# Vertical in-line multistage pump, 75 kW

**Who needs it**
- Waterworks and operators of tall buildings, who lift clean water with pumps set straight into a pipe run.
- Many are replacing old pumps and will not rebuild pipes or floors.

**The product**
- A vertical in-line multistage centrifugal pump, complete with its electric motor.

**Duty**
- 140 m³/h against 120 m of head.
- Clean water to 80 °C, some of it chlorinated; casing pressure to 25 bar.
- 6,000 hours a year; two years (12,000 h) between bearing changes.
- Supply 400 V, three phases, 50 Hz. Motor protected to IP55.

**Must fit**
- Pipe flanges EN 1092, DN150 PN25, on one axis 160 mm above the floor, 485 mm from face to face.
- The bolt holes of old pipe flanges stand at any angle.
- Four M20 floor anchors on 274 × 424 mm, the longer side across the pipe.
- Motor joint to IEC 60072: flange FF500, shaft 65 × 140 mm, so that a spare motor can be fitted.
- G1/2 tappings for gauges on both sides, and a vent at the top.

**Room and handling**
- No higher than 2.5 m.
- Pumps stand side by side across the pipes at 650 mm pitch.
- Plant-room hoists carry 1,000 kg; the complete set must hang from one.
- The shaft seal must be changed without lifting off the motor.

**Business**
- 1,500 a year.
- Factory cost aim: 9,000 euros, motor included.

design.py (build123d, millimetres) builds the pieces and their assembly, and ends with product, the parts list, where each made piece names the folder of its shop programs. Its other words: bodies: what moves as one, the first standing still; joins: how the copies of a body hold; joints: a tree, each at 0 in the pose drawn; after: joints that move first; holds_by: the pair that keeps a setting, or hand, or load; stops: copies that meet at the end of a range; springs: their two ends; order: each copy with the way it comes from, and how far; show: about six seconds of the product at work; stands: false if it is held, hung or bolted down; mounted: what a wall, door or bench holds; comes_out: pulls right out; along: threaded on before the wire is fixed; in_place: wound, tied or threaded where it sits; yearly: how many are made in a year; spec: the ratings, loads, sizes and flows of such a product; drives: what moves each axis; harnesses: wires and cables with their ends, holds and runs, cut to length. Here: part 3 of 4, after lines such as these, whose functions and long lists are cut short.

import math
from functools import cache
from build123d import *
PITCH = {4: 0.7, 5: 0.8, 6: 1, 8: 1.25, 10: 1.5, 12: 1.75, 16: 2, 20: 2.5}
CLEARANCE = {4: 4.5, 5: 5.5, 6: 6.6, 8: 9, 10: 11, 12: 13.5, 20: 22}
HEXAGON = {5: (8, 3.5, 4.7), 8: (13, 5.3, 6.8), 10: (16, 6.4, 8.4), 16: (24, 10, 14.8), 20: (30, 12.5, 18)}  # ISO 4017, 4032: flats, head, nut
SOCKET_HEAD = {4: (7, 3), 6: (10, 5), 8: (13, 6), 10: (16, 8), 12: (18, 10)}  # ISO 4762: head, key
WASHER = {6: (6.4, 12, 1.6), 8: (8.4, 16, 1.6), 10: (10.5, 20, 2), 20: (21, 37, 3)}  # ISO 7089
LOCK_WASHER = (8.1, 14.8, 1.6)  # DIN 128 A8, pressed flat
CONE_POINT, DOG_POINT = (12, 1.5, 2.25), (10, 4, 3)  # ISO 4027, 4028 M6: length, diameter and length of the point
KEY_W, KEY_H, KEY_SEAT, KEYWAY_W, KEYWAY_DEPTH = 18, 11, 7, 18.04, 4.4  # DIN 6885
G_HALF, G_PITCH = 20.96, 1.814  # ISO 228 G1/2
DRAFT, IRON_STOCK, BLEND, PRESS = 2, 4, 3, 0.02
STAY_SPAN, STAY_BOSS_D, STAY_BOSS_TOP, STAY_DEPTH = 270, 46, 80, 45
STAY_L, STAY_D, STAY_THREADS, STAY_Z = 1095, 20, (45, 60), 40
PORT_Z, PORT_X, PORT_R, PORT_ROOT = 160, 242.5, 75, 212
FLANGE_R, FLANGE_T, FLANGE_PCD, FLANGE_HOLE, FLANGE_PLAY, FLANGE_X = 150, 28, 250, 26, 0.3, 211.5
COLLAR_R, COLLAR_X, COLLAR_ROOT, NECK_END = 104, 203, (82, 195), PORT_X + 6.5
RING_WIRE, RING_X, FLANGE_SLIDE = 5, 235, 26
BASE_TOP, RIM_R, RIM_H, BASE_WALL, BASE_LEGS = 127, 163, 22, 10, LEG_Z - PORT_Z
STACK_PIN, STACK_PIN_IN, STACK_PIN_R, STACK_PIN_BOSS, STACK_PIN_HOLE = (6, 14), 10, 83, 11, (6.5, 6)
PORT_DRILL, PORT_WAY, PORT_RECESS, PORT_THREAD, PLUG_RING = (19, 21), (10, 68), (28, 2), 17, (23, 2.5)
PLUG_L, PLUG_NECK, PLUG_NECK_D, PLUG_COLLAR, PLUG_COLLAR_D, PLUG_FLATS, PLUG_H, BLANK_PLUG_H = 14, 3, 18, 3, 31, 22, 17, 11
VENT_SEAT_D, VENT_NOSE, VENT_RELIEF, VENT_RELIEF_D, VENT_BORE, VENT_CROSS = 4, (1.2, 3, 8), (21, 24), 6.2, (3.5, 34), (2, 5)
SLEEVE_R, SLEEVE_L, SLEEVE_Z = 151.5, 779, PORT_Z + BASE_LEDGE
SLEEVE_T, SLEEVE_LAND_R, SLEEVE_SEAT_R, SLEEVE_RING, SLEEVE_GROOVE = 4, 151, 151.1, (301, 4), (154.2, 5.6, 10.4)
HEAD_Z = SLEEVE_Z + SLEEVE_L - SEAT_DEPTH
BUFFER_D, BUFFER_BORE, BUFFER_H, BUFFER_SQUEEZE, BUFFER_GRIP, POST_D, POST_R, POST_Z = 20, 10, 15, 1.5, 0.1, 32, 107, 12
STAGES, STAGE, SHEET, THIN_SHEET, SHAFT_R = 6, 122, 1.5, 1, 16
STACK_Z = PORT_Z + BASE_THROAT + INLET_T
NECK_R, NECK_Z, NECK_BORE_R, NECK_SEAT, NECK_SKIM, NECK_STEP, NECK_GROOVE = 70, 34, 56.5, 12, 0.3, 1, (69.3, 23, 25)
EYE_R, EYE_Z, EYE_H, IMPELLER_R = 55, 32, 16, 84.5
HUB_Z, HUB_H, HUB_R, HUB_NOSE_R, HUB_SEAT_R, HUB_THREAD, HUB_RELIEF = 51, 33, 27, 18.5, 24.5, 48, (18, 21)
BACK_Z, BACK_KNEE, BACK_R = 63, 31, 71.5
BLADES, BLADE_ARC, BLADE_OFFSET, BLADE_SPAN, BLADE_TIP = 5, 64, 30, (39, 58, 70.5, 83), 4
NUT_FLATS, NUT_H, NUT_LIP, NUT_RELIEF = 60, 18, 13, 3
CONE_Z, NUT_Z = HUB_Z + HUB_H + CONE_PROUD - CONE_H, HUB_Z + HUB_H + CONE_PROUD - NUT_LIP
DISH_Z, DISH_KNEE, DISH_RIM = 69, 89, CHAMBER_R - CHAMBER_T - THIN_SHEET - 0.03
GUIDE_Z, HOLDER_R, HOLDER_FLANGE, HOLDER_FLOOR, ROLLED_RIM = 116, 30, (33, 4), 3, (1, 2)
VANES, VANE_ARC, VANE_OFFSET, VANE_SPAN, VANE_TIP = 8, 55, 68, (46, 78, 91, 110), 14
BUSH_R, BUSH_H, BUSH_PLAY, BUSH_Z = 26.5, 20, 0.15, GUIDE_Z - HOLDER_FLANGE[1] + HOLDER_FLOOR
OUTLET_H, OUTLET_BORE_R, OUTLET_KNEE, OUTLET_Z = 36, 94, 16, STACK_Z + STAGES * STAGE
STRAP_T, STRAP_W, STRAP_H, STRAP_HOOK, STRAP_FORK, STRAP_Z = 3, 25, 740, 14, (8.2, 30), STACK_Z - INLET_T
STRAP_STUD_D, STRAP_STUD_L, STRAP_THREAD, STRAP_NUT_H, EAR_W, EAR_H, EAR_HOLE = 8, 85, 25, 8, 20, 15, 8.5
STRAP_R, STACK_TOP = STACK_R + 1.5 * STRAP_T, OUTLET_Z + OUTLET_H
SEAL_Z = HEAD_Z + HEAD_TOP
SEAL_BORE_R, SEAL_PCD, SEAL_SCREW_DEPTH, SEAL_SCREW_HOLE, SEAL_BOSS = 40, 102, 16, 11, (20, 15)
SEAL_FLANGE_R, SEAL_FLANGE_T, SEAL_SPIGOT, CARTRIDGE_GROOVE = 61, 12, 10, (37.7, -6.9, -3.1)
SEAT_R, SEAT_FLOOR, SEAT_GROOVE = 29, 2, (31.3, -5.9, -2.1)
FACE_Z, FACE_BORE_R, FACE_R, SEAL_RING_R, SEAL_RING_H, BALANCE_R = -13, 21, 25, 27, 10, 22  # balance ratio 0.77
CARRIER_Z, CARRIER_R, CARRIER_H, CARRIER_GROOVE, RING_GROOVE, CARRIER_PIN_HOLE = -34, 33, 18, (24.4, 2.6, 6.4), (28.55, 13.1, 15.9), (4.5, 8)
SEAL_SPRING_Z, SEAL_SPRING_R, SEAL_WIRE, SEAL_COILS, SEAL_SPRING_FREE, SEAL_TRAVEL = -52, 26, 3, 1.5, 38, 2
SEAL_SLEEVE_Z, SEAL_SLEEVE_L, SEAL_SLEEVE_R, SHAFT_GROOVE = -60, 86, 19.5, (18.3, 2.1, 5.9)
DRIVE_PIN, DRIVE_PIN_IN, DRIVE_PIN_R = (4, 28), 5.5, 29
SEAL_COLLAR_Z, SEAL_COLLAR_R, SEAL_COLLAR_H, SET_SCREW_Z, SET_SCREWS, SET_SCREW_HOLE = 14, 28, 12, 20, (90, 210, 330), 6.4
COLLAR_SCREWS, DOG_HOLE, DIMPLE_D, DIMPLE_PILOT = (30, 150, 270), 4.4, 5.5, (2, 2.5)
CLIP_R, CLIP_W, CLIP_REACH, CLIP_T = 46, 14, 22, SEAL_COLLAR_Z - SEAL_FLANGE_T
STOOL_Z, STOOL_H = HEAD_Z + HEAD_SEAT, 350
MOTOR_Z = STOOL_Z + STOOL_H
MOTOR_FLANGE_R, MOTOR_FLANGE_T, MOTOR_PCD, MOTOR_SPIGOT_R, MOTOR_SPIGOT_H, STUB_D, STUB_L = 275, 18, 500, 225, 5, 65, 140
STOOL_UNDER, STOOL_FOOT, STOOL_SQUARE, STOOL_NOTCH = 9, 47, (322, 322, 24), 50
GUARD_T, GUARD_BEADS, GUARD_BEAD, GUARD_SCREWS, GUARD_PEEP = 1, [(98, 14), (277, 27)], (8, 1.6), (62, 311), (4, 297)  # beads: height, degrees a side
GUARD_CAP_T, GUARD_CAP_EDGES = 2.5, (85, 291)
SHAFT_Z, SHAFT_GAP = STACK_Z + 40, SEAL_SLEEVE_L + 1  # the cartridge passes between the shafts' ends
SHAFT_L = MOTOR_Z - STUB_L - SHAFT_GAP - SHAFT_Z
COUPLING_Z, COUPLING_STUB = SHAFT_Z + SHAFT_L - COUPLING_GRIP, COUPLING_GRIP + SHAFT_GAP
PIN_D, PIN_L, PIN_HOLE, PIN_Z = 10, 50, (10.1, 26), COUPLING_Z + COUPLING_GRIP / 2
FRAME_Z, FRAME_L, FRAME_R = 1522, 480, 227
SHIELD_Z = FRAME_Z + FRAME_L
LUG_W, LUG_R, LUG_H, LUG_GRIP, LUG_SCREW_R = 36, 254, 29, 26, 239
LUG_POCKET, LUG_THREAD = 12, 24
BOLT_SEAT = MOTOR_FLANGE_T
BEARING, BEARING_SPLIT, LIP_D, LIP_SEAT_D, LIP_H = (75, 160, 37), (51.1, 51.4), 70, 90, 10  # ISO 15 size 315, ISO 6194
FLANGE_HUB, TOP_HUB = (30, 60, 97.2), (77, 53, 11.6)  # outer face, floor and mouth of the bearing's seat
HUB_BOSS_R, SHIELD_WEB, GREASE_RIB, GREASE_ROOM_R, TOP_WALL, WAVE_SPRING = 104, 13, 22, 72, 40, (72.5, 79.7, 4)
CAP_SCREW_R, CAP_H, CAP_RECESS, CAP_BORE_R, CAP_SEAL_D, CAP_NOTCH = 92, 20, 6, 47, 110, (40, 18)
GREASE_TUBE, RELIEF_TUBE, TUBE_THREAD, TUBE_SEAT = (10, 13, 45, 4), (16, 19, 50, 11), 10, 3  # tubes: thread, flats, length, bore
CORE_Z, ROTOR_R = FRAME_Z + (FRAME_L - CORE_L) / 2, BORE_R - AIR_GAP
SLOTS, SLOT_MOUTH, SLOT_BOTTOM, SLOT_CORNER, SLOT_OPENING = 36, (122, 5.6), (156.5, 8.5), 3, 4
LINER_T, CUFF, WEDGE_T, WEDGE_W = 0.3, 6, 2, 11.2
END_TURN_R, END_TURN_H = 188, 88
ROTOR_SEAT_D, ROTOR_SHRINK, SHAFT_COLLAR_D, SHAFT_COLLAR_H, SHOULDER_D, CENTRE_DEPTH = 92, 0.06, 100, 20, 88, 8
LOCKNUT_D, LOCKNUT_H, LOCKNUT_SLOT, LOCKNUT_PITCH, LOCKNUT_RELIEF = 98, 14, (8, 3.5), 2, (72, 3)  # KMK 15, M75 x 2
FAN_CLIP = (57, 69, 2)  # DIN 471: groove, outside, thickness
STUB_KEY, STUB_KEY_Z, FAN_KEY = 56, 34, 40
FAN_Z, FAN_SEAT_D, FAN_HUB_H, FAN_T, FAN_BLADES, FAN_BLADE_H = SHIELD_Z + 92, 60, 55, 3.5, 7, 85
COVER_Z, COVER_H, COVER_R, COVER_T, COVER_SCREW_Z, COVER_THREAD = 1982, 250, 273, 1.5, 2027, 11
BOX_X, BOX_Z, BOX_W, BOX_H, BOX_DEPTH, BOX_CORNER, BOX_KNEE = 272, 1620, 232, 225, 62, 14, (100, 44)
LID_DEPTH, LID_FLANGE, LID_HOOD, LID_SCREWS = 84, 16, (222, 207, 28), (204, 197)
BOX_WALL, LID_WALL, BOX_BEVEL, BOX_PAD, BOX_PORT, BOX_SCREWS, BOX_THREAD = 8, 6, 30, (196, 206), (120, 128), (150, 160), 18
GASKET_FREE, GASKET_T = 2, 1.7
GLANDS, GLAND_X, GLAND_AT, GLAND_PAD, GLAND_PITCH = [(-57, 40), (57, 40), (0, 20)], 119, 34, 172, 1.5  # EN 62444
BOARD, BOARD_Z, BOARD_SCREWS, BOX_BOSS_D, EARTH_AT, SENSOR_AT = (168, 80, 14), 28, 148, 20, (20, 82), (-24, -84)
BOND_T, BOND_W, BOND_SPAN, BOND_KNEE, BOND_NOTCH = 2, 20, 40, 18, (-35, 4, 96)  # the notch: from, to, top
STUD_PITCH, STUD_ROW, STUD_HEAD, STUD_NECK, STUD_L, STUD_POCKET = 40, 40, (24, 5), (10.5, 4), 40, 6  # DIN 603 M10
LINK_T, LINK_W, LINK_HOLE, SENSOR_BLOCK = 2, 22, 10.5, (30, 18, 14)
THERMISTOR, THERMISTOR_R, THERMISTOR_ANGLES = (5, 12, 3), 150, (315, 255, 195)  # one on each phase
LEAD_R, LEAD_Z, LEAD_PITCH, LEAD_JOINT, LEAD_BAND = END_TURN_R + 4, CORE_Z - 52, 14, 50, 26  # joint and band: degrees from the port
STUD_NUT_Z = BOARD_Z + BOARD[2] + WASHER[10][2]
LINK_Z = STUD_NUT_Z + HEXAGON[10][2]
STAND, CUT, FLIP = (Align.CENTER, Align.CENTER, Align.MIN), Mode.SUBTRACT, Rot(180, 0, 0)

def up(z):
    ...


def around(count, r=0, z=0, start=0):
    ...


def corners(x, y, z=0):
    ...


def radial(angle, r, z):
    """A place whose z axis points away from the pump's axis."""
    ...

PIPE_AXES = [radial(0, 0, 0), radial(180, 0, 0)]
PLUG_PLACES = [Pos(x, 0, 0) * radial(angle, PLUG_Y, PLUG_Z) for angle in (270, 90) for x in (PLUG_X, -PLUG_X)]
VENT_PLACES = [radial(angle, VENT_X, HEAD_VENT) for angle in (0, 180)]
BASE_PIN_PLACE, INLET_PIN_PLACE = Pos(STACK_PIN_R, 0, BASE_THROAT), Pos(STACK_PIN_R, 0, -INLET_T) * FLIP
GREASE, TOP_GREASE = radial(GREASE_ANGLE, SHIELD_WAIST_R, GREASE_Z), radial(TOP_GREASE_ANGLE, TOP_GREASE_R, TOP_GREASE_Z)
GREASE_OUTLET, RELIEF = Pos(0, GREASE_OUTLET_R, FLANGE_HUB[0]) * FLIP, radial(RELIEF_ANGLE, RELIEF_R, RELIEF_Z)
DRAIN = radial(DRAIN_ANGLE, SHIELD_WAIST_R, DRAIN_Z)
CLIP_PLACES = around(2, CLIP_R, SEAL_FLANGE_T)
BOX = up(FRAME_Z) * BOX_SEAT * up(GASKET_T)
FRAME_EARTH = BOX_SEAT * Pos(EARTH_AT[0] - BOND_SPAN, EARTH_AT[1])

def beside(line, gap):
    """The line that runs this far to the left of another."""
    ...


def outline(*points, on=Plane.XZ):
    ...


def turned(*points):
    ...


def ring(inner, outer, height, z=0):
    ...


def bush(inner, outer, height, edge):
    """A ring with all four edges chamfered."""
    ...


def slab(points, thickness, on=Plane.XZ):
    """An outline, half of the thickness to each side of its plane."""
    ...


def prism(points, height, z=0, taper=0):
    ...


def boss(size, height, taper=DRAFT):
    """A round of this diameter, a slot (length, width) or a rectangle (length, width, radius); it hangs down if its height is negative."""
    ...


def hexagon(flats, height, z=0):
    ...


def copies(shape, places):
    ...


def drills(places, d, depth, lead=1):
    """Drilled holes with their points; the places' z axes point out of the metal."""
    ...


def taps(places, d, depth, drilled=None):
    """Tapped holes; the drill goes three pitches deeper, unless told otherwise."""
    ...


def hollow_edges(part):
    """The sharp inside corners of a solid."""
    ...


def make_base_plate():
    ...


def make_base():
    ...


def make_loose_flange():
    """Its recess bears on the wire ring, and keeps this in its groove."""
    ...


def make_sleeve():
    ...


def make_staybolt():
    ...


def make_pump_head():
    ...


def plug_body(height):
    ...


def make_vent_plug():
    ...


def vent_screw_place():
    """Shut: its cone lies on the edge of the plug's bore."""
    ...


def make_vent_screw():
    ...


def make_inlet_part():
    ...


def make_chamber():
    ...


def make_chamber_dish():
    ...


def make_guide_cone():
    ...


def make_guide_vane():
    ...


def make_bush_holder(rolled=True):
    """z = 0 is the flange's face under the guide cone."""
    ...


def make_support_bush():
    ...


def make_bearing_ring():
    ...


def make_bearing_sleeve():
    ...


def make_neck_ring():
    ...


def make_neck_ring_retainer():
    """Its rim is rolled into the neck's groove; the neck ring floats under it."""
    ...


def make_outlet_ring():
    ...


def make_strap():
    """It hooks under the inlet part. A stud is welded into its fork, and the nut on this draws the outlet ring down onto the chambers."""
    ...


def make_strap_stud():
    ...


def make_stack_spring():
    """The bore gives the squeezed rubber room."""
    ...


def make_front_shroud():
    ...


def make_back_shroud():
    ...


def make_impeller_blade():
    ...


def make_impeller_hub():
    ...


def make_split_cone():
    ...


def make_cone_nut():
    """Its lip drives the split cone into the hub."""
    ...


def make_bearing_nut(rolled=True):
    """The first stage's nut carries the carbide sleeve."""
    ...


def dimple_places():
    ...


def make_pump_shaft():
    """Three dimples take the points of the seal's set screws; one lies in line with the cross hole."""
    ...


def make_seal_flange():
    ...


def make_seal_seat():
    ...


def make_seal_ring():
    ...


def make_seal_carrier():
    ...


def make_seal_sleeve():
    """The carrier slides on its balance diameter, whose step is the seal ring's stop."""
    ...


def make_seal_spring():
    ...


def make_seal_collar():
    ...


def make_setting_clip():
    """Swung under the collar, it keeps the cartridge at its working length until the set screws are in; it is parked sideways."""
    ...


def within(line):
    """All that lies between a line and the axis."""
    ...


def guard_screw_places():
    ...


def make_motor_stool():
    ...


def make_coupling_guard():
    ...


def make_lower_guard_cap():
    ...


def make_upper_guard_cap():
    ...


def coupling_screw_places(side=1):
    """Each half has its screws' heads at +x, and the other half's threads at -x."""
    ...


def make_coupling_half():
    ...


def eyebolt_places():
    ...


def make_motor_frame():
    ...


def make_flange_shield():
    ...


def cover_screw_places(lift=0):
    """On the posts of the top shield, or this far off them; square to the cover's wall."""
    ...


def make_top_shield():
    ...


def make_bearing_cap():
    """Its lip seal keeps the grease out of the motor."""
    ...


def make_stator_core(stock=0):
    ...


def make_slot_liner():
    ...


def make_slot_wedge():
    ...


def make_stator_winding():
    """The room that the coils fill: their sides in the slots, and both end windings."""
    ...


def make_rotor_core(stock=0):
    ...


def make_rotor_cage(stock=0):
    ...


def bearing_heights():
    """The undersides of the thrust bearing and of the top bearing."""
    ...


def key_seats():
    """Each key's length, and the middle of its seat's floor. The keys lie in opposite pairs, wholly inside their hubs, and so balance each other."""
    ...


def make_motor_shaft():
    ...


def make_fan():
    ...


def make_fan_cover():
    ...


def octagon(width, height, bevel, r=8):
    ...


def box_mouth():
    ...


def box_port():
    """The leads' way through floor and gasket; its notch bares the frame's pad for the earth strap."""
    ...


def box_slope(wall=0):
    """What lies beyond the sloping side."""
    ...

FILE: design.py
def gland_places():
    return [Pos(0, y) * radial(0, GLAND_X, GLAND_AT) for y, _ in GLANDS]


def box_threads():
    """For lid, board, earth and the thermistors' terminal: each (thread, depth, places)."""
    return [(8, 15, corners(*LID_SCREWS, BOX_DEPTH)), (6, 13, around(2, BOARD_SCREWS / 2, BOARD_Z)), (8, BOX_THREAD, [Pos(*EARTH_AT, BOARD_Z)]),
            (4, 8, [Pos(*SENSOR_AT, BOARD_Z)])]


def box_body():
    """The outside as cast, with stock on the glands' pad."""
    with BuildPart() as box:
        add(up(BOX_DEPTH) * boss((BOX_W, BOX_H, BOX_CORNER), -BOX_DEPTH))
        add(Pos(GLAND_X + 3.5 - 20, 0, BOX_DEPTH) * boss((40, GLAND_PAD, 4), -BOX_DEPTH, taper=1.2))
        add(box_slope(), mode=CUT)
    return box.part


def box_room():
    with BuildPart() as room:
        add(up(BOX_DEPTH) * FLIP * prism(box_mouth(), BOX_DEPTH - BOX_WALL, taper=DRAFT))
        add(box_slope(BOX_WALL), mode=CUT)
        fillet(room.edges().group_by(Axis.Z)[0], BLEND)
        foot = BOX_BOSS_D / 2
        post = within([(foot + BLEND, BOX_WALL - BOARD_Z - 1), (foot + BLEND, BOX_WALL - BOARD_Z), (foot, BOX_WALL - BOARD_Z, BLEND), (foot - 1, 0)])
        add(copies(post, [place for _, _, places in box_threads()[1:] for place in places]), mode=CUT)
        add(prism(box_port(), BOX_WALL))
    return room.part


def make_terminal_box():
    with BuildPart() as box:
        add(box_body())
        split(bisect_by=Plane.YZ.offset(GLAND_X), keep=Keep.BOTTOM)
        add(box_room(), mode=CUT)
        add([*drills(corners(*BOX_SCREWS, BOX_WALL), CLEARANCE[8], BOX_WALL), *[hole for thread, depth, places in box_threads() for hole in taps(places, thread, depth)],
             *[drills([place], thread, BOX_WALL + 7)[0] for place, (_, thread) in zip(gland_places(), GLANDS)]], mode=CUT)
    return box.part


def lid_body():
    with BuildPart() as lid:
        add(prism(octagon(*LID_HOOD, 12), LID_DEPTH - LID_FLANGE, LID_FLANGE, DRAFT))
        fillet(lid.edges().group_by(Axis.Z)[-1], LID_WALL + 1)
        add(boss((BOX_W, BOX_H, BOX_CORNER), LID_FLANGE))
        fillet(hollow_edges(lid.part), BLEND)
    return lid.part


def lid_room():
    width, height, bevel = LID_HOOD
    with BuildPart() as room:
        add(prism(octagon(width - 2 * LID_WALL, height - 2 * LID_WALL, bevel - 3), LID_DEPTH - LID_WALL, taper=DRAFT))
        fillet(room.edges().group_by(Axis.Z)[-1], BLEND)
    return room.part


def make_terminal_lid():
    with BuildPart() as lid:
        add(lid_body())
        add([lid_room(), *drills(corners(*LID_SCREWS, LID_FLANGE), CLEARANCE[8], LID_FLANGE)], mode=CUT)
    return lid.part


def make_box_gasket():
    with BuildPart() as gasket:
        with BuildSketch():
            with Locations((0, FRAME_Z + BOX_PAD[1] / 2 - BOX_Z)):
                RectangleRounded(BOX_PAD[0] - 4, BOX_PAD[1] - 4, 8)
            add(outline(*box_port(), on=Plane.XY), mode=CUT)
            with Locations(corners(*BOX_SCREWS)):
                Circle(CLEARANCE[8] / 2, mode=CUT)
        extrude(amount=GASKET_FREE)
    return gasket.part


def make_lid_gasket():
    with BuildPart() as gasket:
        with BuildSketch():
            RectangleRounded(BOX_W, BOX_H, BOX_CORNER)
            add(outline(*box_mouth(), on=Plane.XY), mode=CUT)
            with Locations(corners(*LID_SCREWS)):
                Circle(CLEARANCE[8] / 2, mode=CUT)
        extrude(amount=GASKET_FREE)
    return gasket.part


def stud_places(z):
    """U1, V1, W1 in the lower row; W2, U2, V2 over them."""
    return [Pos(k * STUD_PITCH, side * STUD_ROW / 2, z) for side in (-1, 1) for k in (-1, 0, 1)]


def make_terminal_board():
    """The studs' heads lie in pockets, their square necks in square holes."""
    with BuildPart() as board:
        add(boss((*BOARD[:2], 8), BOARD[2]))
        add(copies(boss(STUD_HEAD[0] + 2, STUD_POCKET), stud_places(0)), mode=CUT)
        add(copies(boss((STUD_NECK[0] + 0.6, STUD_NECK[0] + 0.6, 0), BOARD[2] - STUD_POCKET, taper=1), stud_places(STUD_POCKET)), mode=CUT)
        add(copies(boss(CLEARANCE[6] + 0.5, BOARD[2], taper=1), around(2, BOARD_SCREWS / 2)), mode=CUT)
    return board.part


def make_terminal_link():
    with BuildPart() as link:
        with BuildSketch():
            SlotCenterToCenter(STUD_ROW, LINK_W)
            with Locations(around(2, STUD_ROW / 2)):
                Circle(LINK_HOLE / 2, mode=CUT)
        extrude(amount=LINK_T)
    return link.part


def make_earth_strap():
    """40 mm2 of copper, from the frame's bare pad past the gasket and up to the box's earth post."""
    rise, tip = GASKET_T + BOARD_Z, BOND_W / 2
    line = [(-tip, 0), (BOND_KNEE, 0, 2 * BOND_T), (BOND_KNEE, rise, BOND_T), (BOND_SPAN + tip, rise)]
    with BuildPart() as strap:
        add(slab([*line, *beside(line, BOND_T)[::-1]], BOND_W))
        add(drills([up(BOND_T), Pos(BOND_SPAN, 0, rise + BOND_T)], CLEARANCE[8], BOND_T), mode=CUT)
    return strap.part


# ======== Bought parts

def shank(d, length):
    return within([(d / 2 - 0.6, -length), (d / 2, 0.6 - length), (d / 2, 0)])


def hex_head(flats, height):
    edge = 0.062 * flats
    with BuildPart() as head:
        add(within([(flats / 2 - 0.01, 0), (0.58 * flats, edge), (0.58 * flats, height - edge), (flats / 2 - 0.01, height)]))
        add(hexagon(flats, height), mode=Mode.INTERSECT)
    return head.part


def hex_bolt(d, length):
    with BuildPart() as bolt:
        add([hex_head(*HEXAGON[d][:2]), shank(d, length)])
    return bolt.part


def hex_nut(d):
    with BuildPart() as nut:
        add(hex_head(*HEXAGON[d][::2]))
        Hole(d / 2)
    return nut.part


def cap_screw(d, length):
    head, socket = SOCKET_HEAD[d]
    with BuildPart() as screw:
        add([within([(head / 2, 0), (head / 2, 0.9 * d), (head / 2 - 0.09 * d, d)]), shank(d, length)])
        add(hexagon(socket, d, 0.45 * d), mode=CUT)
    return screw.part


def make_guard_screw():
    """ISO 7380 M5 x 12."""
    with BuildPart() as screw:
        add([within([(4.75, 0), (4.75, 0.4), (3.9, 1.7, 3), (1.9, 2.75)]), shank(5, 12)])
        add(hexagon(3, 2, 1.1), mode=CUT)
    return screw.part


def set_screw(length, tip, point, dog=False):
    """M6, with a cone point or a dog point."""
    with BuildPart() as screw:
        add(within([(tip / 2, -length), *[(tip / 2, point - length)] * dog, (3, point - length), (3, 0)]))
        add(hexagon(3, 4, -3.5), mode=CUT)
    return screw.part


def make_strap_nut():
    """ISO 7042: its crown is pinched, and locks it."""
    flats, _, height = HEXAGON[STRAP_STUD_D]
    with BuildPart() as nut:
        add([hex_head(flats, height - 1), within([(flats / 2 - 0.3, height - 1), (flats / 2 - 1.3, STRAP_NUT_H)])])
        Hole(STRAP_STUD_D / 2)
    return nut.part


def make_lock_nut():
    wide, deep = LOCKNUT_SLOT
    with BuildPart() as nut:
        add(bush(BEARING[0] / 2, LOCKNUT_D / 2, LOCKNUT_H, 1))
        with PolarLocations(LOCKNUT_D / 2, 4):
            Box(2 * deep, wide, LOCKNUT_H, align=STAND, mode=CUT)
    return nut.part


def washer(d):
    bore, outside, thickness = WASHER[d]
    return ring(bore / 2, outside / 2, thickness)


def dowel(d, length):
    return within([(0.4 * d, 0), (d / 2, d / 10), (d / 2, length - d / 10), (0.4 * d, length)])


def key(length):
    return boss((length, KEY_W), KEY_H, taper=0)


def o_ring(bore, cord):
    with BuildPart() as seal:
        Torus((bore + cord) / 2, cord / 2)
    return seal.part


def opened(hoop, gap):
    """A spring ring with its gap toward +x."""
    with BuildPart() as clip:
        add(hoop)
        Box(FLANGE_R, gap, 20, align=(Align.MIN, Align.CENTER, Align.CENTER), mode=CUT)
    return clip.part


def circlip(groove, outside, thickness):
    return opened(ring(groove / 2, outside / 2, thickness), 8)


def lip_seal(shaft, seat):
    """ISO 6194: a case, and a lip on the shaft."""
    lip, case = shaft / 2, seat / 2
    return turned((lip + 2, 0), (case, 0), (case, LIP_H), (case - 2, LIP_H), (case - 2, 2), (lip + 3.5, 2), (lip + 2.5, LIP_H - 2), (lip - 0.2, LIP_H - 2), (lip - 0.2, LIP_H - 3))


def make_grease_nipple():
    """DIN 71412 A, M10."""
    with BuildPart() as nipple:
        add([shank(10, 7), hexagon(13, 4), within([(2.5, 4), (2.2, 7), (3.3, 9, 1.5), (2, 12)])])
    return nipple.part


def grease_tube(d, flats, length, bore):
    with BuildPart() as tube:
        add([shank(d, TUBE_THREAD), hexagon(flats, length)])
        add([*drills([up(length)], d, d), *drills([up(length)], bore, length + TUBE_THREAD)], mode=CUT)
    return tube.part


def make_eyebolt():
    """DIN 580 M20: collar 40, eye 40 in 72."""
    with BuildPart() as bolt:
        add([shank(20, 30), within([(20, 0), (20, 6), (12, 14)]), up(36) * Rot(0, 90, 0) * o_ring(40, 16)])
    return bolt.part


def gland(thread):
    """EN 62444, with the blank that shuts it until the site's cable is drawn in."""
    with BuildPart() as body:
        add([shank(thread, 10), hex_head(thread + 6, 6), up(12) * hex_head(thread + 5, thread / 3),
             within([(thread / 2, 6), (thread / 2, 18 + thread / 3, 4), (thread / 5, 18 + thread / 3)])])
        add(ring(0, thread / 2 - 4, 20, -10), mode=CUT)
    return body.part


def make_terminal_stud():
    """DIN 603: z = 0 is the underside of its head."""
    (head, high), (square, neck) = STUD_HEAD, STUD_NECK
    with BuildPart() as stud:
        add([shank(10, STUD_L), boss((square, square, 0), -neck, taper=0), within([(head / 2, 0), (head / 2, 1), (head / 4, high, 8), (1, high)])])
    return stud.part


def make_sensor_terminal():
    with BuildPart() as block:
        add(boss((*SENSOR_BLOCK[:2], 2), SENSOR_BLOCK[2], taper=0))
        add([*drills([up(SENSOR_BLOCK[2])], CLEARANCE[4], SENSOR_BLOCK[2]), *drills(around(2, SENSOR_BLOCK[0] / 3, SENSOR_BLOCK[2]), 5, 3)], mode=CUT)
    return block.part


def make_thermistor():
    return boss((*THERMISTOR[:2], 2), -THERMISTOR[2], taper=0)


# ======== Assembly

def stages(z, first=0):
    return [up(STACK_Z + k * STAGE + z) for k in range(first, STAGES)]


def each(*groups):
    """Every place of the first group, moved on by every place of the next."""
    first, *others = [group if isinstance(group, list) else [group] for group in groups]
    return [a * b for a in first for b in each(*others)] if others else first


def o_ring_in(groove, cord):
    """The O-ring of this cord that lies on the floor of a bore's groove, at its height."""
    floor, low, high = groove
    return up((low + high) / 2) * o_ring(round(2 * floor - 1.55 * cord), cord)


NECKS = each(up(PORT_Z), PIPE_AXES)
TAPPINGS = [*each(up(PORT_Z), PLUG_PLACES), *each(up(HEAD_Z), VENT_PLACES)]
WINDOWS, HALVES = around(2, z=STOOL_Z), around(2, z=COUPLING_Z)
STAY_TOPS = corners(STAY_SPAN, STAY_SPAN, STOOL_Z + STOOL_FOOT)
MOTOR_BOLTS = around(8, MOTOR_PCD / 2, MOTOR_Z, 22.5)
LOWER_LUGS = each(around(8, LUG_SCREW_R, FRAME_Z - LUG_GRIP + LUG_POCKET), FLIP)
HUB_FACES = [up(MOTOR_Z + FLANGE_HUB[0]) * Rot(0, 180, 0), up(SHIELD_Z + TOP_HUB[0])]
CAP_PLACES = [up(MOTOR_Z + FLANGE_HUB[2]), up(SHIELD_Z + TOP_HUB[2]) * FLIP]
SET_SCREW_PLACES = each(up(SHAFT_Z), dimple_places(), up(CONE_POINT[0] - (DIMPLE_D - CONE_POINT[1]) / 2))
COLLAR_SCREW_PLACES = [radial(angle, SEAL_SLEEVE_R + DOG_POINT[0] - DOG_POINT[2], SEAL_Z + SET_SCREW_Z) for angle in COLLAR_SCREWS]
EARTH_PLACES = each([BOX * Pos(*EARTH_AT, BOARD_Z), up(FRAME_Z) * FRAME_EARTH], up(BOND_T))
THERMISTOR_PLACES = [Rot(0, 0, angle) * Pos(THERMISTOR_R, 0, CORE_Z - END_TURN_H) for angle in THERMISTOR_ANGLES]
LACE_PLACES = each([Rot(0, 0, 15 - 30 * k) for k in range(5)], THERMISTOR_PLACES[0], Pos(18, 0))

if __name__ == "__main__":
    thrust_z, top_z = bearing_heights()
    inner_ring, outer_ring = ring(BEARING[0] / 2, BEARING_SPLIT[0], BEARING[2]), bush(BEARING_SPLIT[1], BEARING[1] / 2, BEARING[2], 0.3)
    key_places = [up(MOTOR_Z) * place for _, place in key_seats()]
    lid = BOX * up(BOX_DEPTH + GASKET_T)
    assembly = Compound(children=[
        Location() * make_base_plate(),  # Base plate-1
        up(PORT_Z) * make_base(),  # Base-1

        *copies(make_loose_flange(), each(NECKS, up(FLANGE_X))),  # Loose flange
        *copies(opened(o_ring(2 * COLLAR_R - RING_WIRE, RING_WIRE), 12), each(NECKS, up(RING_X))),  # Flange ring
        *copies(plug_body(BLANK_PLUG_H), TAPPINGS[:-1]),  # Plug
        *copies(o_ring(*PLUG_RING), each(TAPPINGS, up(-PORT_RECESS[1] / 2))),  # Plug O-ring
        up(PORT_Z + 1 - STACK_PIN_IN) * BASE_PIN_PLACE * dowel(*STACK_PIN),  # Stack pin-1
        up(SLEEVE_Z) * make_sleeve(),  # Sleeve-1
        *copies(o_ring(*SLEEVE_RING), each([up(PORT_Z + BASE_TOP) * FLIP, up(HEAD_Z)], up(sum(SLEEVE_GROOVE[1:]) / 2))),  # Sleeve O-ring
        up(HEAD_Z) * make_pump_head(),  # Pump head-1
        TAPPINGS[-1] * make_vent_plug(),  # Vent plug-1
        vent_screw_place() * make_vent_screw(),  # Vent screw-1
        *copies(make_staybolt(), corners(STAY_SPAN, STAY_SPAN, STAY_Z)),  # Staybolt
        *copies(washer(20), STAY_TOPS),  # Staybolt washer
        *copies(hex_nut(20), each(STAY_TOPS, up(WASHER[20][2]))),  # Staybolt nut

        up(STACK_Z) * make_inlet_part(),  # Inlet part-1
        *copies(make_chamber(), stages(0)),  # Chamber
        *copies(make_chamber_dish(), stages(DISH_Z)),  # Chamber dish
        *copies(make_guide_cone(), stages(GUIDE_Z)),  # Guide cone
        *copies(make_guide_vane(), each(stages(0), around(VANES, VANE_OFFSET))),  # Guide vane
        *copies(make_bush_holder(), stages(GUIDE_Z)),  # Bush holder
        up(STACK_Z + BUSH_Z) * make_bearing_ring(),  # Bearing ring-1
        *copies(make_support_bush(), stages(BUSH_Z, 1)),  # Support bush
        *copies(make_neck_ring(), stages(NECK_Z)),  # Neck ring
        *copies(make_neck_ring_retainer(), stages(NECK_Z)),  # Neck ring retainer
        up(OUTLET_Z) * make_outlet_ring(),  # Outlet ring-1
        *copies(make_strap(), around(4, STRAP_R, STRAP_Z)),  # Strap
        *copies(make_strap_stud(), around(4, STRAP_R, STRAP_Z + STRAP_H - STRAP_FORK[1])),  # Strap stud
        *copies(washer(8), around(4, STRAP_R, STACK_TOP)),  # Strap washer
        *copies(make_strap_nut(), around(4, STRAP_R, STACK_TOP + WASHER[8][2])),  # Strap nut
        *copies(make_stack_spring(), around(4, POST_R, STACK_TOP - BUFFER_SQUEEZE, 45)),  # Stack spring

        up(SHAFT_Z) * make_pump_shaft(),  # Pump shaft-1
        *copies(make_impeller_hub(), stages(HUB_Z)),  # Impeller hub
        *copies(make_back_shroud(), stages(BACK_Z)),  # Back shroud
        *copies(make_impeller_blade(), each(stages(0), around(BLADES, BLADE_OFFSET))),  # Impeller blade
        *copies(make_front_shroud(), stages(EYE_Z)),  # Front shroud
        *copies(make_split_cone(), [place * Rot(0, 0, 180 * k) for k, place in enumerate(stages(CONE_Z))]),  # Split cone
        up(STACK_Z + NUT_Z) * make_bearing_nut(),  # Bearing nut-1
        up(STACK_Z + BUSH_Z) * make_bearing_sleeve(),  # Bearing sleeve-1
        *copies(make_cone_nut(), stages(NUT_Z, 1)),  # Cone nut

        up(SEAL_Z) * make_seal_flange(),  # Seal flange-1
        *copies(cap_screw(10, 25), around(4, SEAL_PCD / 2, SEAL_Z + SEAL_FLANGE_T, 45)),  # Seal screw
        up(SEAL_Z + sum(CARTRIDGE_GROOVE[1:]) / 2) * o_ring(75, 3),  # Cartridge O-ring-1
        up(SEAL_Z + FACE_Z) * make_seal_seat(),  # Seal seat-1
        up(SEAL_Z) * o_ring_in(SEAT_GROOVE, 3),  # Seat O-ring-1
        up(SEAL_Z + FACE_Z - SEAL_RING_H) * make_seal_ring(),  # Seal ring-1
        up(SEAL_Z + CARRIER_Z) * o_ring_in(RING_GROOVE, 2),  # Face O-ring-1
        up(SEAL_Z + CARRIER_Z) * make_seal_carrier(),  # Seal carrier-1
        up(SEAL_Z + CARRIER_Z) * o_ring_in(CARRIER_GROOVE, 3),  # Carrier O-ring-1
        up(SEAL_Z + SEAL_SPRING_Z) * make_seal_spring(),  # Seal spring-1
        *copies(dowel(*DRIVE_PIN), around(2, DRIVE_PIN_R, SEAL_Z + SEAL_SPRING_Z - DRIVE_PIN_IN + 0.5)),  # Drive pin
        up(SEAL_Z + SEAL_SLEEVE_Z) * make_seal_sleeve(),  # Seal sleeve-1
        up(SEAL_Z + SEAL_SLEEVE_Z) * o_ring_in(SHAFT_GROOVE, 3),  # Shaft O-ring-1
        up(SEAL_Z + SEAL_COLLAR_Z) * make_seal_collar(),  # Seal collar-1
        *copies(set_screw(*DOG_POINT, dog=True), COLLAR_SCREW_PLACES),  # Collar screw
        *copies(set_screw(*CONE_POINT), SET_SCREW_PLACES),  # Set screw
        *copies(make_setting_clip(), each(up(SEAL_Z), CLIP_PLACES, Rot(0, 0, 90))),  # Setting clip
        *copies(hex_bolt(5, 10), each(up(SEAL_Z + CLIP_T), CLIP_PLACES)),  # Clip screw

        up(STOOL_Z) * make_motor_stool(),  # Motor stool-1
        *copies(make_coupling_guard(), WINDOWS),  # Coupling guard
        *copies(make_lower_guard_cap(), WINDOWS),  # Lower guard cap
        *copies(make_upper_guard_cap(), WINDOWS),  # Upper guard cap
        *copies(make_guard_screw(), each(WINDOWS, guard_screw_places(), up(GUARD_T + GUARD_CAP_T))),  # Guard screw
        radial(90, -PIN_L / 2, PIN_Z) * dowel(PIN_D, PIN_L),  # Shaft pin-1
        *copies(make_coupling_half(), HALVES),  # Coupling half
        *copies(cap_screw(12, 45), each(HALVES, coupling_screw_places())),  # Coupling screw
        *copies(hex_bolt(20, 70), each(MOTOR_BOLTS, up(BOLT_SEAT + WASHER[20][2]))),  # Motor bolt
        *copies(washer(20), each(MOTOR_BOLTS, up(BOLT_SEAT))),  # Motor washer
        *copies(hex_nut(20), each(MOTOR_BOLTS, up(-MOTOR_FLANGE_T) * FLIP)),  # Motor nut

        up(MOTOR_Z) * make_flange_shield(),  # Flange shield-1
        up(FRAME_Z) * make_motor_frame(),  # Motor frame-1
        up(SHIELD_Z) * make_top_shield(),  # Top shield-1
        *copies(cap_screw(12, 35), LOWER_LUGS),  # Flange shield screw
        *copies(cap_screw(12, 45), around(8, LUG_SCREW_R, SHIELD_Z + LUG_GRIP)),  # Top shield screw
        *copies(make_eyebolt(), each(up(FRAME_Z), eyebolt_places()[1::5])),  # Eyebolt
        up(CORE_Z) * make_stator_core(),  # Stator core-1
        *copies(make_slot_liner(), around(SLOTS, z=CORE_Z - CUFF)),  # Slot liner
        *copies(make_slot_wedge(), around(SLOTS, SLOT_MOUTH[0] + WEDGE_T / 2, CORE_Z - CUFF)),  # Slot wedge
        up(CORE_Z) * make_stator_winding(),  # Stator winding-1
        *copies(make_thermistor(), THERMISTOR_PLACES),  # Thermistor
        up(MOTOR_Z) * make_motor_shaft(),  # Motor shaft-1
        up(CORE_Z) * make_rotor_core(),  # Rotor core-1
        up(CORE_Z) * make_rotor_cage(),  # Rotor cage-1
        *copies(key(STUB_KEY), key_places[:2]),  # Shaft key
        up(thrust_z) * inner_ring,  # Thrust bearing inner-1
        up(thrust_z) * outer_ring,  # Thrust bearing outer-1
        up(thrust_z - LOCKNUT_H) * make_lock_nut(),  # Lock nut-1
        up(top_z) * inner_ring,  # Top bearing inner-1
        up(top_z) * outer_ring,  # Top bearing outer-1
        up(top_z + BEARING[2]) * ring(*WAVE_SPRING),  # Wave spring-1
        *copies(make_bearing_cap(), CAP_PLACES),  # Bearing cap
        *copies(lip_seal(SHOULDER_D, CAP_SEAL_D), each(CAP_PLACES, up(CAP_RECESS + LIP_H) * FLIP)),  # Cap seal
        *copies(cap_screw(8, 80), each(HUB_FACES, around(4, CAP_SCREW_R))),  # Bearing cap screw
        *copies(lip_seal(LIP_D, LIP_SEAT_D), each(HUB_FACES, FLIP)),  # Lip seal
        *copies(hex_bolt(8, 12), each(up(MOTOR_Z), [GREASE_OUTLET, DRAIN])),  # Drain screw
        *copies(make_grease_nipple(), [up(MOTOR_Z) * GREASE, up(SHIELD_Z) * TOP_GREASE * up(GREASE_TUBE[2])]),  # Grease nipple
        up(SHIELD_Z) * TOP_GREASE * grease_tube(*GREASE_TUBE),  # Grease tube-1
        up(SHIELD_Z) * RELIEF * grease_tube(*RELIEF_TUBE),  # Grease outlet tube-1
        up(SHIELD_Z) * RELIEF * up(RELIEF_TUBE[2]) * hex_bolt(16, 12),  # Grease outlet screw-1
        up(FAN_Z) * make_fan(),  # Fan-1
        *copies(key(FAN_KEY), key_places[2:]),  # Fan key
        up(FAN_Z + FAN_HUB_H) * circlip(*FAN_CLIP),  # Fan circlip-1
        up(COVER_Z) * make_fan_cover(),  # Fan cover-1
        *copies(hex_bolt(8, 10), cover_screw_places(COVER_T)),  # Cover screw

        BOX * up(-GASKET_T) * make_box_gasket(),  # Box gasket-1
        BOX * make_terminal_box(),  # Terminal box-1
        *copies(cap_screw(8, 25), each(BOX, corners(*BOX_SCREWS, BOX_WALL))),  # Box screw
        lid * up(-GASKET_T) * make_lid_gasket(),  # Lid gasket-1
        lid * make_terminal_lid(),  # Terminal lid-1
        *copies(cap_screw(8, 30), each(lid, corners(*LID_SCREWS, LID_FLANGE))),  # Lid screw
        BOX * up(BOARD_Z) * make_terminal_board(),  # Terminal board-1
        *copies(washer(6), each(BOX, around(2, BOARD_SCREWS / 2, BOARD_Z + BOARD[2]))),  # Board washer
        *copies(cap_screw(6, 25), each(BOX, around(2, BOARD_SCREWS / 2, BOARD_Z + BOARD[2] + WASHER[6][2]))),  # Board screw
        *copies(make_terminal_stud(), each(BOX, stud_places(BOARD_Z + STUD_POCKET), FLIP)),  # Terminal stud
        *copies(washer(10), each(BOX, [*stud_places(BOARD_Z + BOARD[2]), *stud_places(LINK_Z + LINK_T)])),  # Terminal washer
        *copies(hex_nut(10), each(BOX, [*stud_places(STUD_NUT_Z), *stud_places(LINK_Z + LINK_T + WASHER[10][2])])),  # Terminal nut
        *copies(make_terminal_link(), each(BOX, stud_places(LINK_Z)[:3], Pos(0, STUD_ROW / 2) * Rot(0, 0, 90))),  # Terminal link
        up(FRAME_Z) * FRAME_EARTH * make_earth_strap(),  # Earth strap-1
        *copies(washer(8), EARTH_PLACES),  # Earth washer
        *copies(ring(LOCK_WASHER[0] / 2, LOCK_WASHER[1] / 2, LOCK_WASHER[2]), each(EARTH_PLACES, up(WASHER[8][2]))),  # Earth lock washer
        *copies(hex_bolt(8, 20), each(EARTH_PLACES, up(WASHER[8][2] + LOCK_WASHER[2]))),  # Earth screw
        BOX * Pos(*SENSOR_AT, BOARD_Z) * make_sensor_terminal(),  # Sensor terminal-1
        BOX * Pos(*SENSOR_AT, BOARD_Z + SENSOR_BLOCK[2]) * cap_screw(4, 20),  # Sensor terminal screw-1
        *copies(gland(GLANDS[0][1]), each(BOX, gland_places()[:2])),  # Power gland
        BOX * gland_places()[2] * gland(GLANDS[2][1]),  # Sensor gland-1
    ])


# ======== Product

ABOVE, BELOW, EAST, WEST, NORTH, SOUTH = [0, 0, 1], [0, 0, -1], [1, 0, 0], [-1, 0, 0], [0, 1, 0], [0, -1, 0]
BLACK, STAINLESS = "#1c1c1e paint", "stainless steel"


def made(material, finish, *names, **more):
    return {name: {"folder": name.lower().replace(" ", "_"), "material": material, "finish": finish, **more} for name in names}


def bought(finish, **more):
    return lambda name, **own: {"bought": name, "finish": finish, **more, **own}


def thread(male, d, pitch, start, end, place=Location()):
    return {"male": male, "d": d, "pitch": pitch, "from": spot(place * up(start)), "to": spot(place * up(end))}


def tube_threads(d, flats, length, bore):
    return [thread(True, d, PITCH[d], 0, -TUBE_THREAD), thread(False, d, PITCH[d], length, length - d)]


def spot(place):
    return [round(value, 2) for value in place.position]


def outward(place, length=1):
    return [round(value * length, 4) for value in place.z_axis.direction]


def named(name, count, group=0):
    """So many copies of a piece, or the group of so many that has this number."""
    return [f"{name}-{group * count + k + 1}" for k in range(count)]


def put(what, way=None, travel=60):
    return {"put": [what] if isinstance(what, str) else what, **({"from": way, "travel": travel} if way else {})}


def screwed_in(name, places, travel=40):
    return [put(copy, outward(place), travel) for copy, place in zip(named(name, len(places)), places)]


def swung_in(name, places, lift):
    """Each comes from the side, and then goes along the pump's axis into its hole."""
    return [{"put": [copy], "path": [[0, 0, lift], [round(value / 3, 1) for value in (place.position.X, place.position.Y, 0)]]}
            for copy, place in zip(named(name, len(places)), places)]


def neck_steps(k):
    return [put(f"Neck ring-{k}", ABOVE, 20), put(f"Neck ring retainer-{k}", ABOVE, 30)] if k <= STAGES else []


def stage_steps(k):
    """Impeller and chamber are welded aside; the nut clamps the impeller, and the chamber goes over it."""
    first, reach = k == 1, SHAFT_L + STAGE
    impeller = [put(f"Impeller hub-{k}"), put(f"Back shroud-{k}", ABOVE), put(named("Impeller blade", BLADES, k - 1), BELOW), put(f"Front shroud-{k}", BELOW)]
    chamber = [put(f"Chamber-{k}"), put(named("Guide vane", VANES, k - 1), BELOW, 160), put(f"Guide cone-{k}", BELOW, 140), put(f"Bush holder-{k}", BELOW, 160),
               put("Bearing ring-1" if first else f"Support bush-{k - 1}", ABOVE), put(f"Chamber dish-{k}", BELOW, 120), *neck_steps(k + 1)]
    nut = [{"group": "bearing nut", "steps": [put("Bearing nut-1"), put("Bearing sleeve-1", ABOVE)]}, put("@bearing nut", ABOVE, reach),
           {"group": "inlet", "steps": [put("Inlet part-1"), *neck_steps(1)]}, put("@inlet", BELOW)] if first else [put(f"Cone nut-{k - 1}", ABOVE, reach)]
    return [{"group": f"impeller {k}", "steps": [*impeller, put(f"Split cone-{k}", ABOVE)]}, put(f"@impeller {k}", ABOVE, reach), *nut,
            {"group": f"chamber {k}", "steps": chamber}, put(f"@chamber {k}", ABOVE, reach)]


def stage_joins(k):
    chamber, cone, holder, back, hub = (f"{name}-{k}" for name in ("Chamber", "Guide cone", "Bush holder", "Back shroud", "Impeller hub"))
    return [*[[vane, wall, "weld"] for vane in named("Guide vane", VANES, k - 1) for wall in (chamber, cone)],
            *[[blade, shroud, "weld"] for blade in named("Impeller blade", BLADES, k - 1) for shroud in (back, f"Front shroud-{k}")],
            [holder, cone, "weld"], [f"Chamber dish-{k}", chamber, "weld"], [back, hub, "weld"],
            [f"Split cone-{k}", "Pump shaft-1", "clamp"], [f"Split cone-{k}", hub, "press"],
            [f"Support bush-{k - 1}" if k > 1 else "Bearing ring-1", holder, "press"],
            [f"Neck ring retainer-{k}", f"Chamber-{k - 1}" if k > 1 else "Inlet part-1", "crimp"]]


def motor_lead(k, stud, length):
    """The ends, the band and the run of a lead: along the end winding, through the port and round the board's edge to a stud."""
    (y, row, _), face = stud.position, LINK_Z + LINK_T
    side, hand = math.copysign(1, row), math.copysign(1, y or row)
    root, band = (Rot(0, 0, hand * angle) * Pos(r, 0, LEAD_Z + LEAD_PITCH * side * bool(y)) * Rot(0, 0, hand * lift) * Rot(90 * hand, 0, 0)
                  for angle, r, lift in ((LEAD_JOINT, END_TURN_R, 10), (LEAD_BAND, LEAD_R, 0)))
    ends = {f"coil{k}": {"on": "Stator winding-1", "by": "weld", "at": spot(root), "out": outward(root)},
            f"stud{k}": {"on": f"Terminal stud-{k}", "by": "ring M10", "at": spot(BOX * Pos(y, row, face)), "out": [0, 0, side], "row": EAST, "after": "Terminal link-3"}}
    return (ends, {"by": "tape", "on": "Stator winding-1", "at": spot(band), "along": outward(band)},
            [f"coil{k}", 82, f"band{k}", length, spot(BOX * Pos(y, side * 54, 0)), spot(BOX * Pos(y, side * 60, BOARD_Z + 2)), f"stud{k}"])


STEEL, A4, BRASS = bought("zinc steel"), bought(STAINLESS, material="stainless steel 316"), bought("brass", material="brass")
DARK, EPDM, BRIGHT = bought("blackened steel"), bought("black rubber", material="rubber EPDM"), bought("steel")
PHASES = ["U1", "V1", "W1", "W2", "U2", "V2"]
LEADS = [motor_lead(k + 1, *lead) for k, lead in enumerate(zip(stud_places(0), (205, 220, 205, 220, 245, 220)))]
# It locates the rotor both ways: the lock nut clamps its inner ring, and its outer ring lies between shield and cap.
THRUST_BEARING = "four-point angular contact ball bearing QJ 315, 75 x 160 x 37, greased"

product = {
    "name": "Vertical in-line multistage centrifugal pump, size 155, six stages, 75 kW",
    "yearly": 1500,
    "pieces": {
        **made("ductile iron", BLACK, "Motor stool", "Coupling half", "Loose flange"),
        **made("ductile iron", BLACK, "Base plate", threads=[thread(False, 20, PITCH[20], 0, -STAY_DEPTH, place) for place in corners(STAY_SPAN, STAY_SPAN, STAY_BOSS_TOP)]),
        **made("stainless steel 316", STAINLESS, "Base", "Sleeve", "Inlet part", "Outlet ring", "Strap", "Chamber", "Chamber dish", "Guide cone", "Guide vane",
               "Back shroud", "Front shroud", "Impeller blade", "Split cone", "Seal flange", "Seal carrier", "Seal sleeve", "Seal collar", "Setting clip"),
        **made("stainless steel 316", STAINLESS, "Strap stud", threads=[thread(True, STRAP_STUD_D, PITCH[STRAP_STUD_D], STRAP_STUD_L - STRAP_THREAD, STRAP_STUD_L)]),
        **made("stainless steel 316", STAINLESS, "Bush holder", "Neck ring retainer", set=True),
        **made("stainless steel 316", STAINLESS, "Pump head", threads=[thread(False, G_HALF, G_PITCH, -PORT_RECESS[1], -PORT_THREAD, place) for place in VENT_PLACES]),
        **made("stainless steel 316", STAINLESS, "Vent plug", threads=[thread(True, G_HALF, G_PITCH, -PLUG_NECK, -PLUG_L), thread(False, 8, PITCH[8], PLUG_H, 0)]),
        **made("stainless steel 316", STAINLESS, "Vent screw", threads=[thread(True, 8, PITCH[8], VENT_NOSE[2], VENT_RELIEF[0])]),
        **made("stainless steel 316", STAINLESS, "Impeller hub", threads=[thread(True, HUB_THREAD, 1.5, HUB_RELIEF[1], HUB_H)]),
        **made("stainless steel 316", STAINLESS, "Cone nut", threads=[thread(False, HUB_THREAD, 1.5, 0, NUT_LIP - NUT_RELIEF)]),
        **made("stainless steel 316", STAINLESS, "Bearing nut", set=True, threads=[thread(False, HUB_THREAD, 1.5, 0, NUT_LIP - NUT_RELIEF)]),
        **made("stainless steel 17-4PH", STAINLESS, "Pump shaft"),
        **made("stainless steel 17-4PH", STAINLESS, "Staybolt",
               threads=[thread(True, 20, PITCH[20], 0, STAY_THREADS[0]), thread(True, 20, PITCH[20], STAY_L - STAY_THREADS[1], STAY_L)]),
        **made("stainless steel 304", STAINLESS, "Coupling guard", "Seal spring"),
        **made("ABS", "#d0142c plastic", "Lower guard cap", "Upper guard cap"),
        **made("PTFE", "dark grey plastic", "Support bush"),
        **made("PEEK", "#b5a58a plastic", "Neck ring"),
        **made("tungsten carbide", "steel", "Bearing ring", "Bearing sleeve"),
        **made("ceramic SiC", "dark grey plastic", "Seal seat", "Seal ring"),
        **made("rubber EPDM", "black rubber", "Stack spring", "Box gasket", "Lid gasket"),
        **made("cast iron", BLACK, "Motor frame", "Flange shield", "Top shield", "Bearing cap", "Terminal box", "Terminal lid"),
        **made("electrical steel M400-50A", "steel", "Stator core", "Rotor core"),
        **made("aramid paper", "#e8dfc0 plastic", "Slot liner"),
        **made("G10 laminate", "#9db87a plastic", "Slot wedge"),
        **made("copper winding", "copper", "Stator winding"),
        **made("aluminium A356", "aluminium", "Rotor cage"),
        **made("steel C45", "steel", "Motor shaft",
               threads=[thread(True, BEARING[0], LOCKNUT_PITCH, FLANGE_HUB[1] - LOCKNUT_H - 1, FLANGE_HUB[1] - LOCKNUT_RELIEF[1])]),
        **made("PP-GF30", "black plastic", "Fan"),
        **made("steel DC01", BLACK, "Fan cover"),
        **made("BMC", "light grey plastic", "Terminal board"),
        **made("copper ETP", "copper", "Terminal link", "Earth strap"),
        "Flange ring": A4("round wire retaining ring 208 x 5, stainless", grams=100),
        "Plug": A4("hexagon plug G1/2 with collar, stainless 316", grams=75, threads=[thread(True, G_HALF, G_PITCH, -PLUG_NECK, -PLUG_L)]),
        "Plug O-ring": EPDM("ORING 23x2.5"),
        "Sleeve O-ring": EPDM("ORING 301x4"),
        "Cartridge O-ring": EPDM("ORING 75x3"),
        "Seat O-ring": EPDM("ORING 58x3"),
        "Face O-ring": EPDM("ORING 54x2"),
        "Carrier O-ring": EPDM("ORING 44x3"),
        "Shaft O-ring": EPDM("ORING 32x3"),
        "Stack pin": A4("ISO2338 6x14"),
        "Drive pin": A4("ISO2338 4x28"),
        "Shaft pin": BRIGHT("ISO2338 10x50"),
        "Staybolt washer": A4("ISO7089 M20"),
        "Staybolt nut": A4("ISO4032 M20"),
        "Strap washer": A4("ISO7089 M8"),
        "Strap nut": A4("all-metal lock nut ISO 7042 M8", grams=6, threads=[thread(False, STRAP_STUD_D, PITCH[STRAP_STUD_D], 0, STRAP_NUT_H)]),
        "Seal screw": A4("ISO4762 M10x25"),
        "Set screw": A4("cone point set screw ISO 4027 M6 x 12, with thread lock", grams=2, threads=[thread(True, 6, PITCH[6], 0, CONE_POINT[2] - CONE_POINT[0])]),
        "Collar screw": A4("dog point set screw ISO 4028 M6 x 10, with thread lock", grams=1.5, threads=[thread(True, 6, PITCH[6], 0, DOG_POINT[2] - DOG_POINT[0])]),
        "Clip screw": A4("ISO4017 M5x10"),
        "Guard screw": A4("ISO7380 M5x12"),
        "Coupling screw": STEEL("ISO4762 M12x45"),
        "Motor bolt": STEEL("ISO4017 M20x70"),
        "Motor washer": STEEL("ISO7089 M20"),
        "Motor nut": STEEL("ISO4032 M20"),
        "Flange shield screw": DARK("ISO4762 M12x35"),
        "Top shield screw": STEEL("ISO4762 M12x45"),
        "Bearing cap screw": STEEL("ISO4762 M8x80"),
        "Drain screw": A4("ISO4017 M8x12"),
        "Cover screw": DARK("ISO4017 M8x10"),
        "Box screw": STEEL("ISO4762 M8x25"),
        "Lid screw": STEEL("ISO4762 M8x30"),
        "Board screw": STEEL("ISO4762 M6x25"),
        "Board washer": STEEL("ISO7089 M6"),
        "Sensor terminal screw": STEEL("ISO4762 M4x20"),
        "Earth screw": BRASS("ISO4017 M8x20"),
        "Earth lock washer": A4("spring lock washer DIN 128 A8", grams=1.5),
        "Earth washer": BRASS("ISO7089 M8"),
        "Terminal stud": BRASS("cup square bolt DIN 603 M10 x 40, brass", grams=38, threads=[thread(True, 10, PITCH[10], -STUD_NECK[1], -STUD_L)]),
        "Terminal washer": BRASS("ISO7089 M10"),
        "Terminal nut": BRASS("ISO4032 M10"),
        "Eyebolt": DARK("lifting eyebolt DIN 580 M20, 1200 kg", material="steel", grams=450, threads=[thread(True, 20, PITCH[20], 0, -30)]),
        "Shaft key": BRIGHT("parallel key DIN 6885 A 18 x 11 x 56", material="steel C45", grams=81),
        "Fan key": BRIGHT("parallel key DIN 6885 A 18 x 11 x 40", material="steel C45", grams=56),
        "Thrust bearing inner": BRIGHT(THRUST_BEARING, material="bearing steel 100Cr6", grams=1000),
        "Thrust bearing outer": BRIGHT(THRUST_BEARING, material="bearing steel 100Cr6", grams=2900),
        "Top bearing inner": BRIGHT("BEARING 6315"),
        "Top bearing outer": BRIGHT("BEARING 6315"),
        "Wave spring": BRIGHT("wave spring washer for a 160 bearing, 1000 N at 4 high, 7 free", material="spring steel", grams=30),
        "Lock nut": BRIGHT("lock nut KMK 15, M75 x 2, with locking insert", material="steel", grams=330, threads=[thread(False, BEARING[0], LOCKNUT_PITCH, 0, LOCKNUT_H)]),
        "Fan circlip": DARK("circlip DIN 471 60 x 2", material="spring steel", grams=13, flexible=True),
        "Lip seal": bought("black rubber")("rotary shaft lip seal ISO 6194 70 x 90 x 10, FKM", material="rubber FKM", grams=35),
        "Cap seal": bought("black rubber")("rotary shaft lip seal ISO 6194 88 x 110 x 10, FKM", material="rubber FKM", grams=50),
        "Grease nipple": DARK("grease nipple DIN 71412 A M10", material="steel", grams=8, threads=[thread(True, 10, PITCH[10], 0, -7)]),
        "Grease tube": STEEL("grease nipple extension M10 x 45", material="steel", grams=45, threads=tube_threads(*GREASE_TUBE)),
        "Grease outlet tube": STEEL("hexagon extension M16 x 50, bore 11", material="steel", grams=80, threads=tube_threads(*RELIEF_TUBE)),
        "Grease outlet screw": A4("ISO4017 M16x12"),
        "Power gland": BRASS("cable gland M40 x 1.5, IP68, with blank", grams=190, threads=[thread(True, GLANDS[0][1], GLAND_PITCH, 0, -10)]),
        "Sensor gland": BRASS("cable gland M20 x 1.5, IP68, with blank", grams=45, threads=[thread(True, GLANDS[2][1], GLAND_PITCH, 0, -10)]),
        "Sensor terminal": bought("white plastic")("two-way screw terminal block 2.5 mm2, 400 V", material="PA6 V0", grams=10),
        "Thermistor": bought("blue plastic")("PTC thermistor DIN 44081, 155 C, with leads", grams=1),
    },

    "bodies": {
        "frame": ["Base plate-1"],
        "rotor": ["Motor shaft-1", "Rotor core-1", "Rotor cage-1", *named("Shaft key", 2), "Thrust bearing inner-1", "Top bearing inner-1", "Lock nut-1", "Fan-1",
                  *named("Fan key", 2), "Fan circlip-1", *named("Coupling half", 2), *named("Coupling screw", 6), "Shaft pin-1", "Pump shaft-1",
                  *[copy for name in ("Impeller hub", "Back shroud", "Front shroud", "Split cone") for copy in named(name, STAGES)],
                  *named("Impeller blade", STAGES * BLADES), *named("Cone nut", STAGES - 1), "Bearing nut-1", "Bearing sleeve-1",
                  "Seal sleeve-1", "Shaft O-ring-1", "Seal collar-1", *named("Collar screw", 3), *named("Set screw", 3), *named("Drive pin", 2), "Seal spring-1"],
        "seal face": ["Seal carrier-1", "Seal ring-1", "Face O-ring-1", "Carrier O-ring-1"],
        "vent screw": ["Vent screw-1"],
        "inlet flange": ["Loose flange-1"],
        "outlet flange": ["Loose flange-2"],
    },
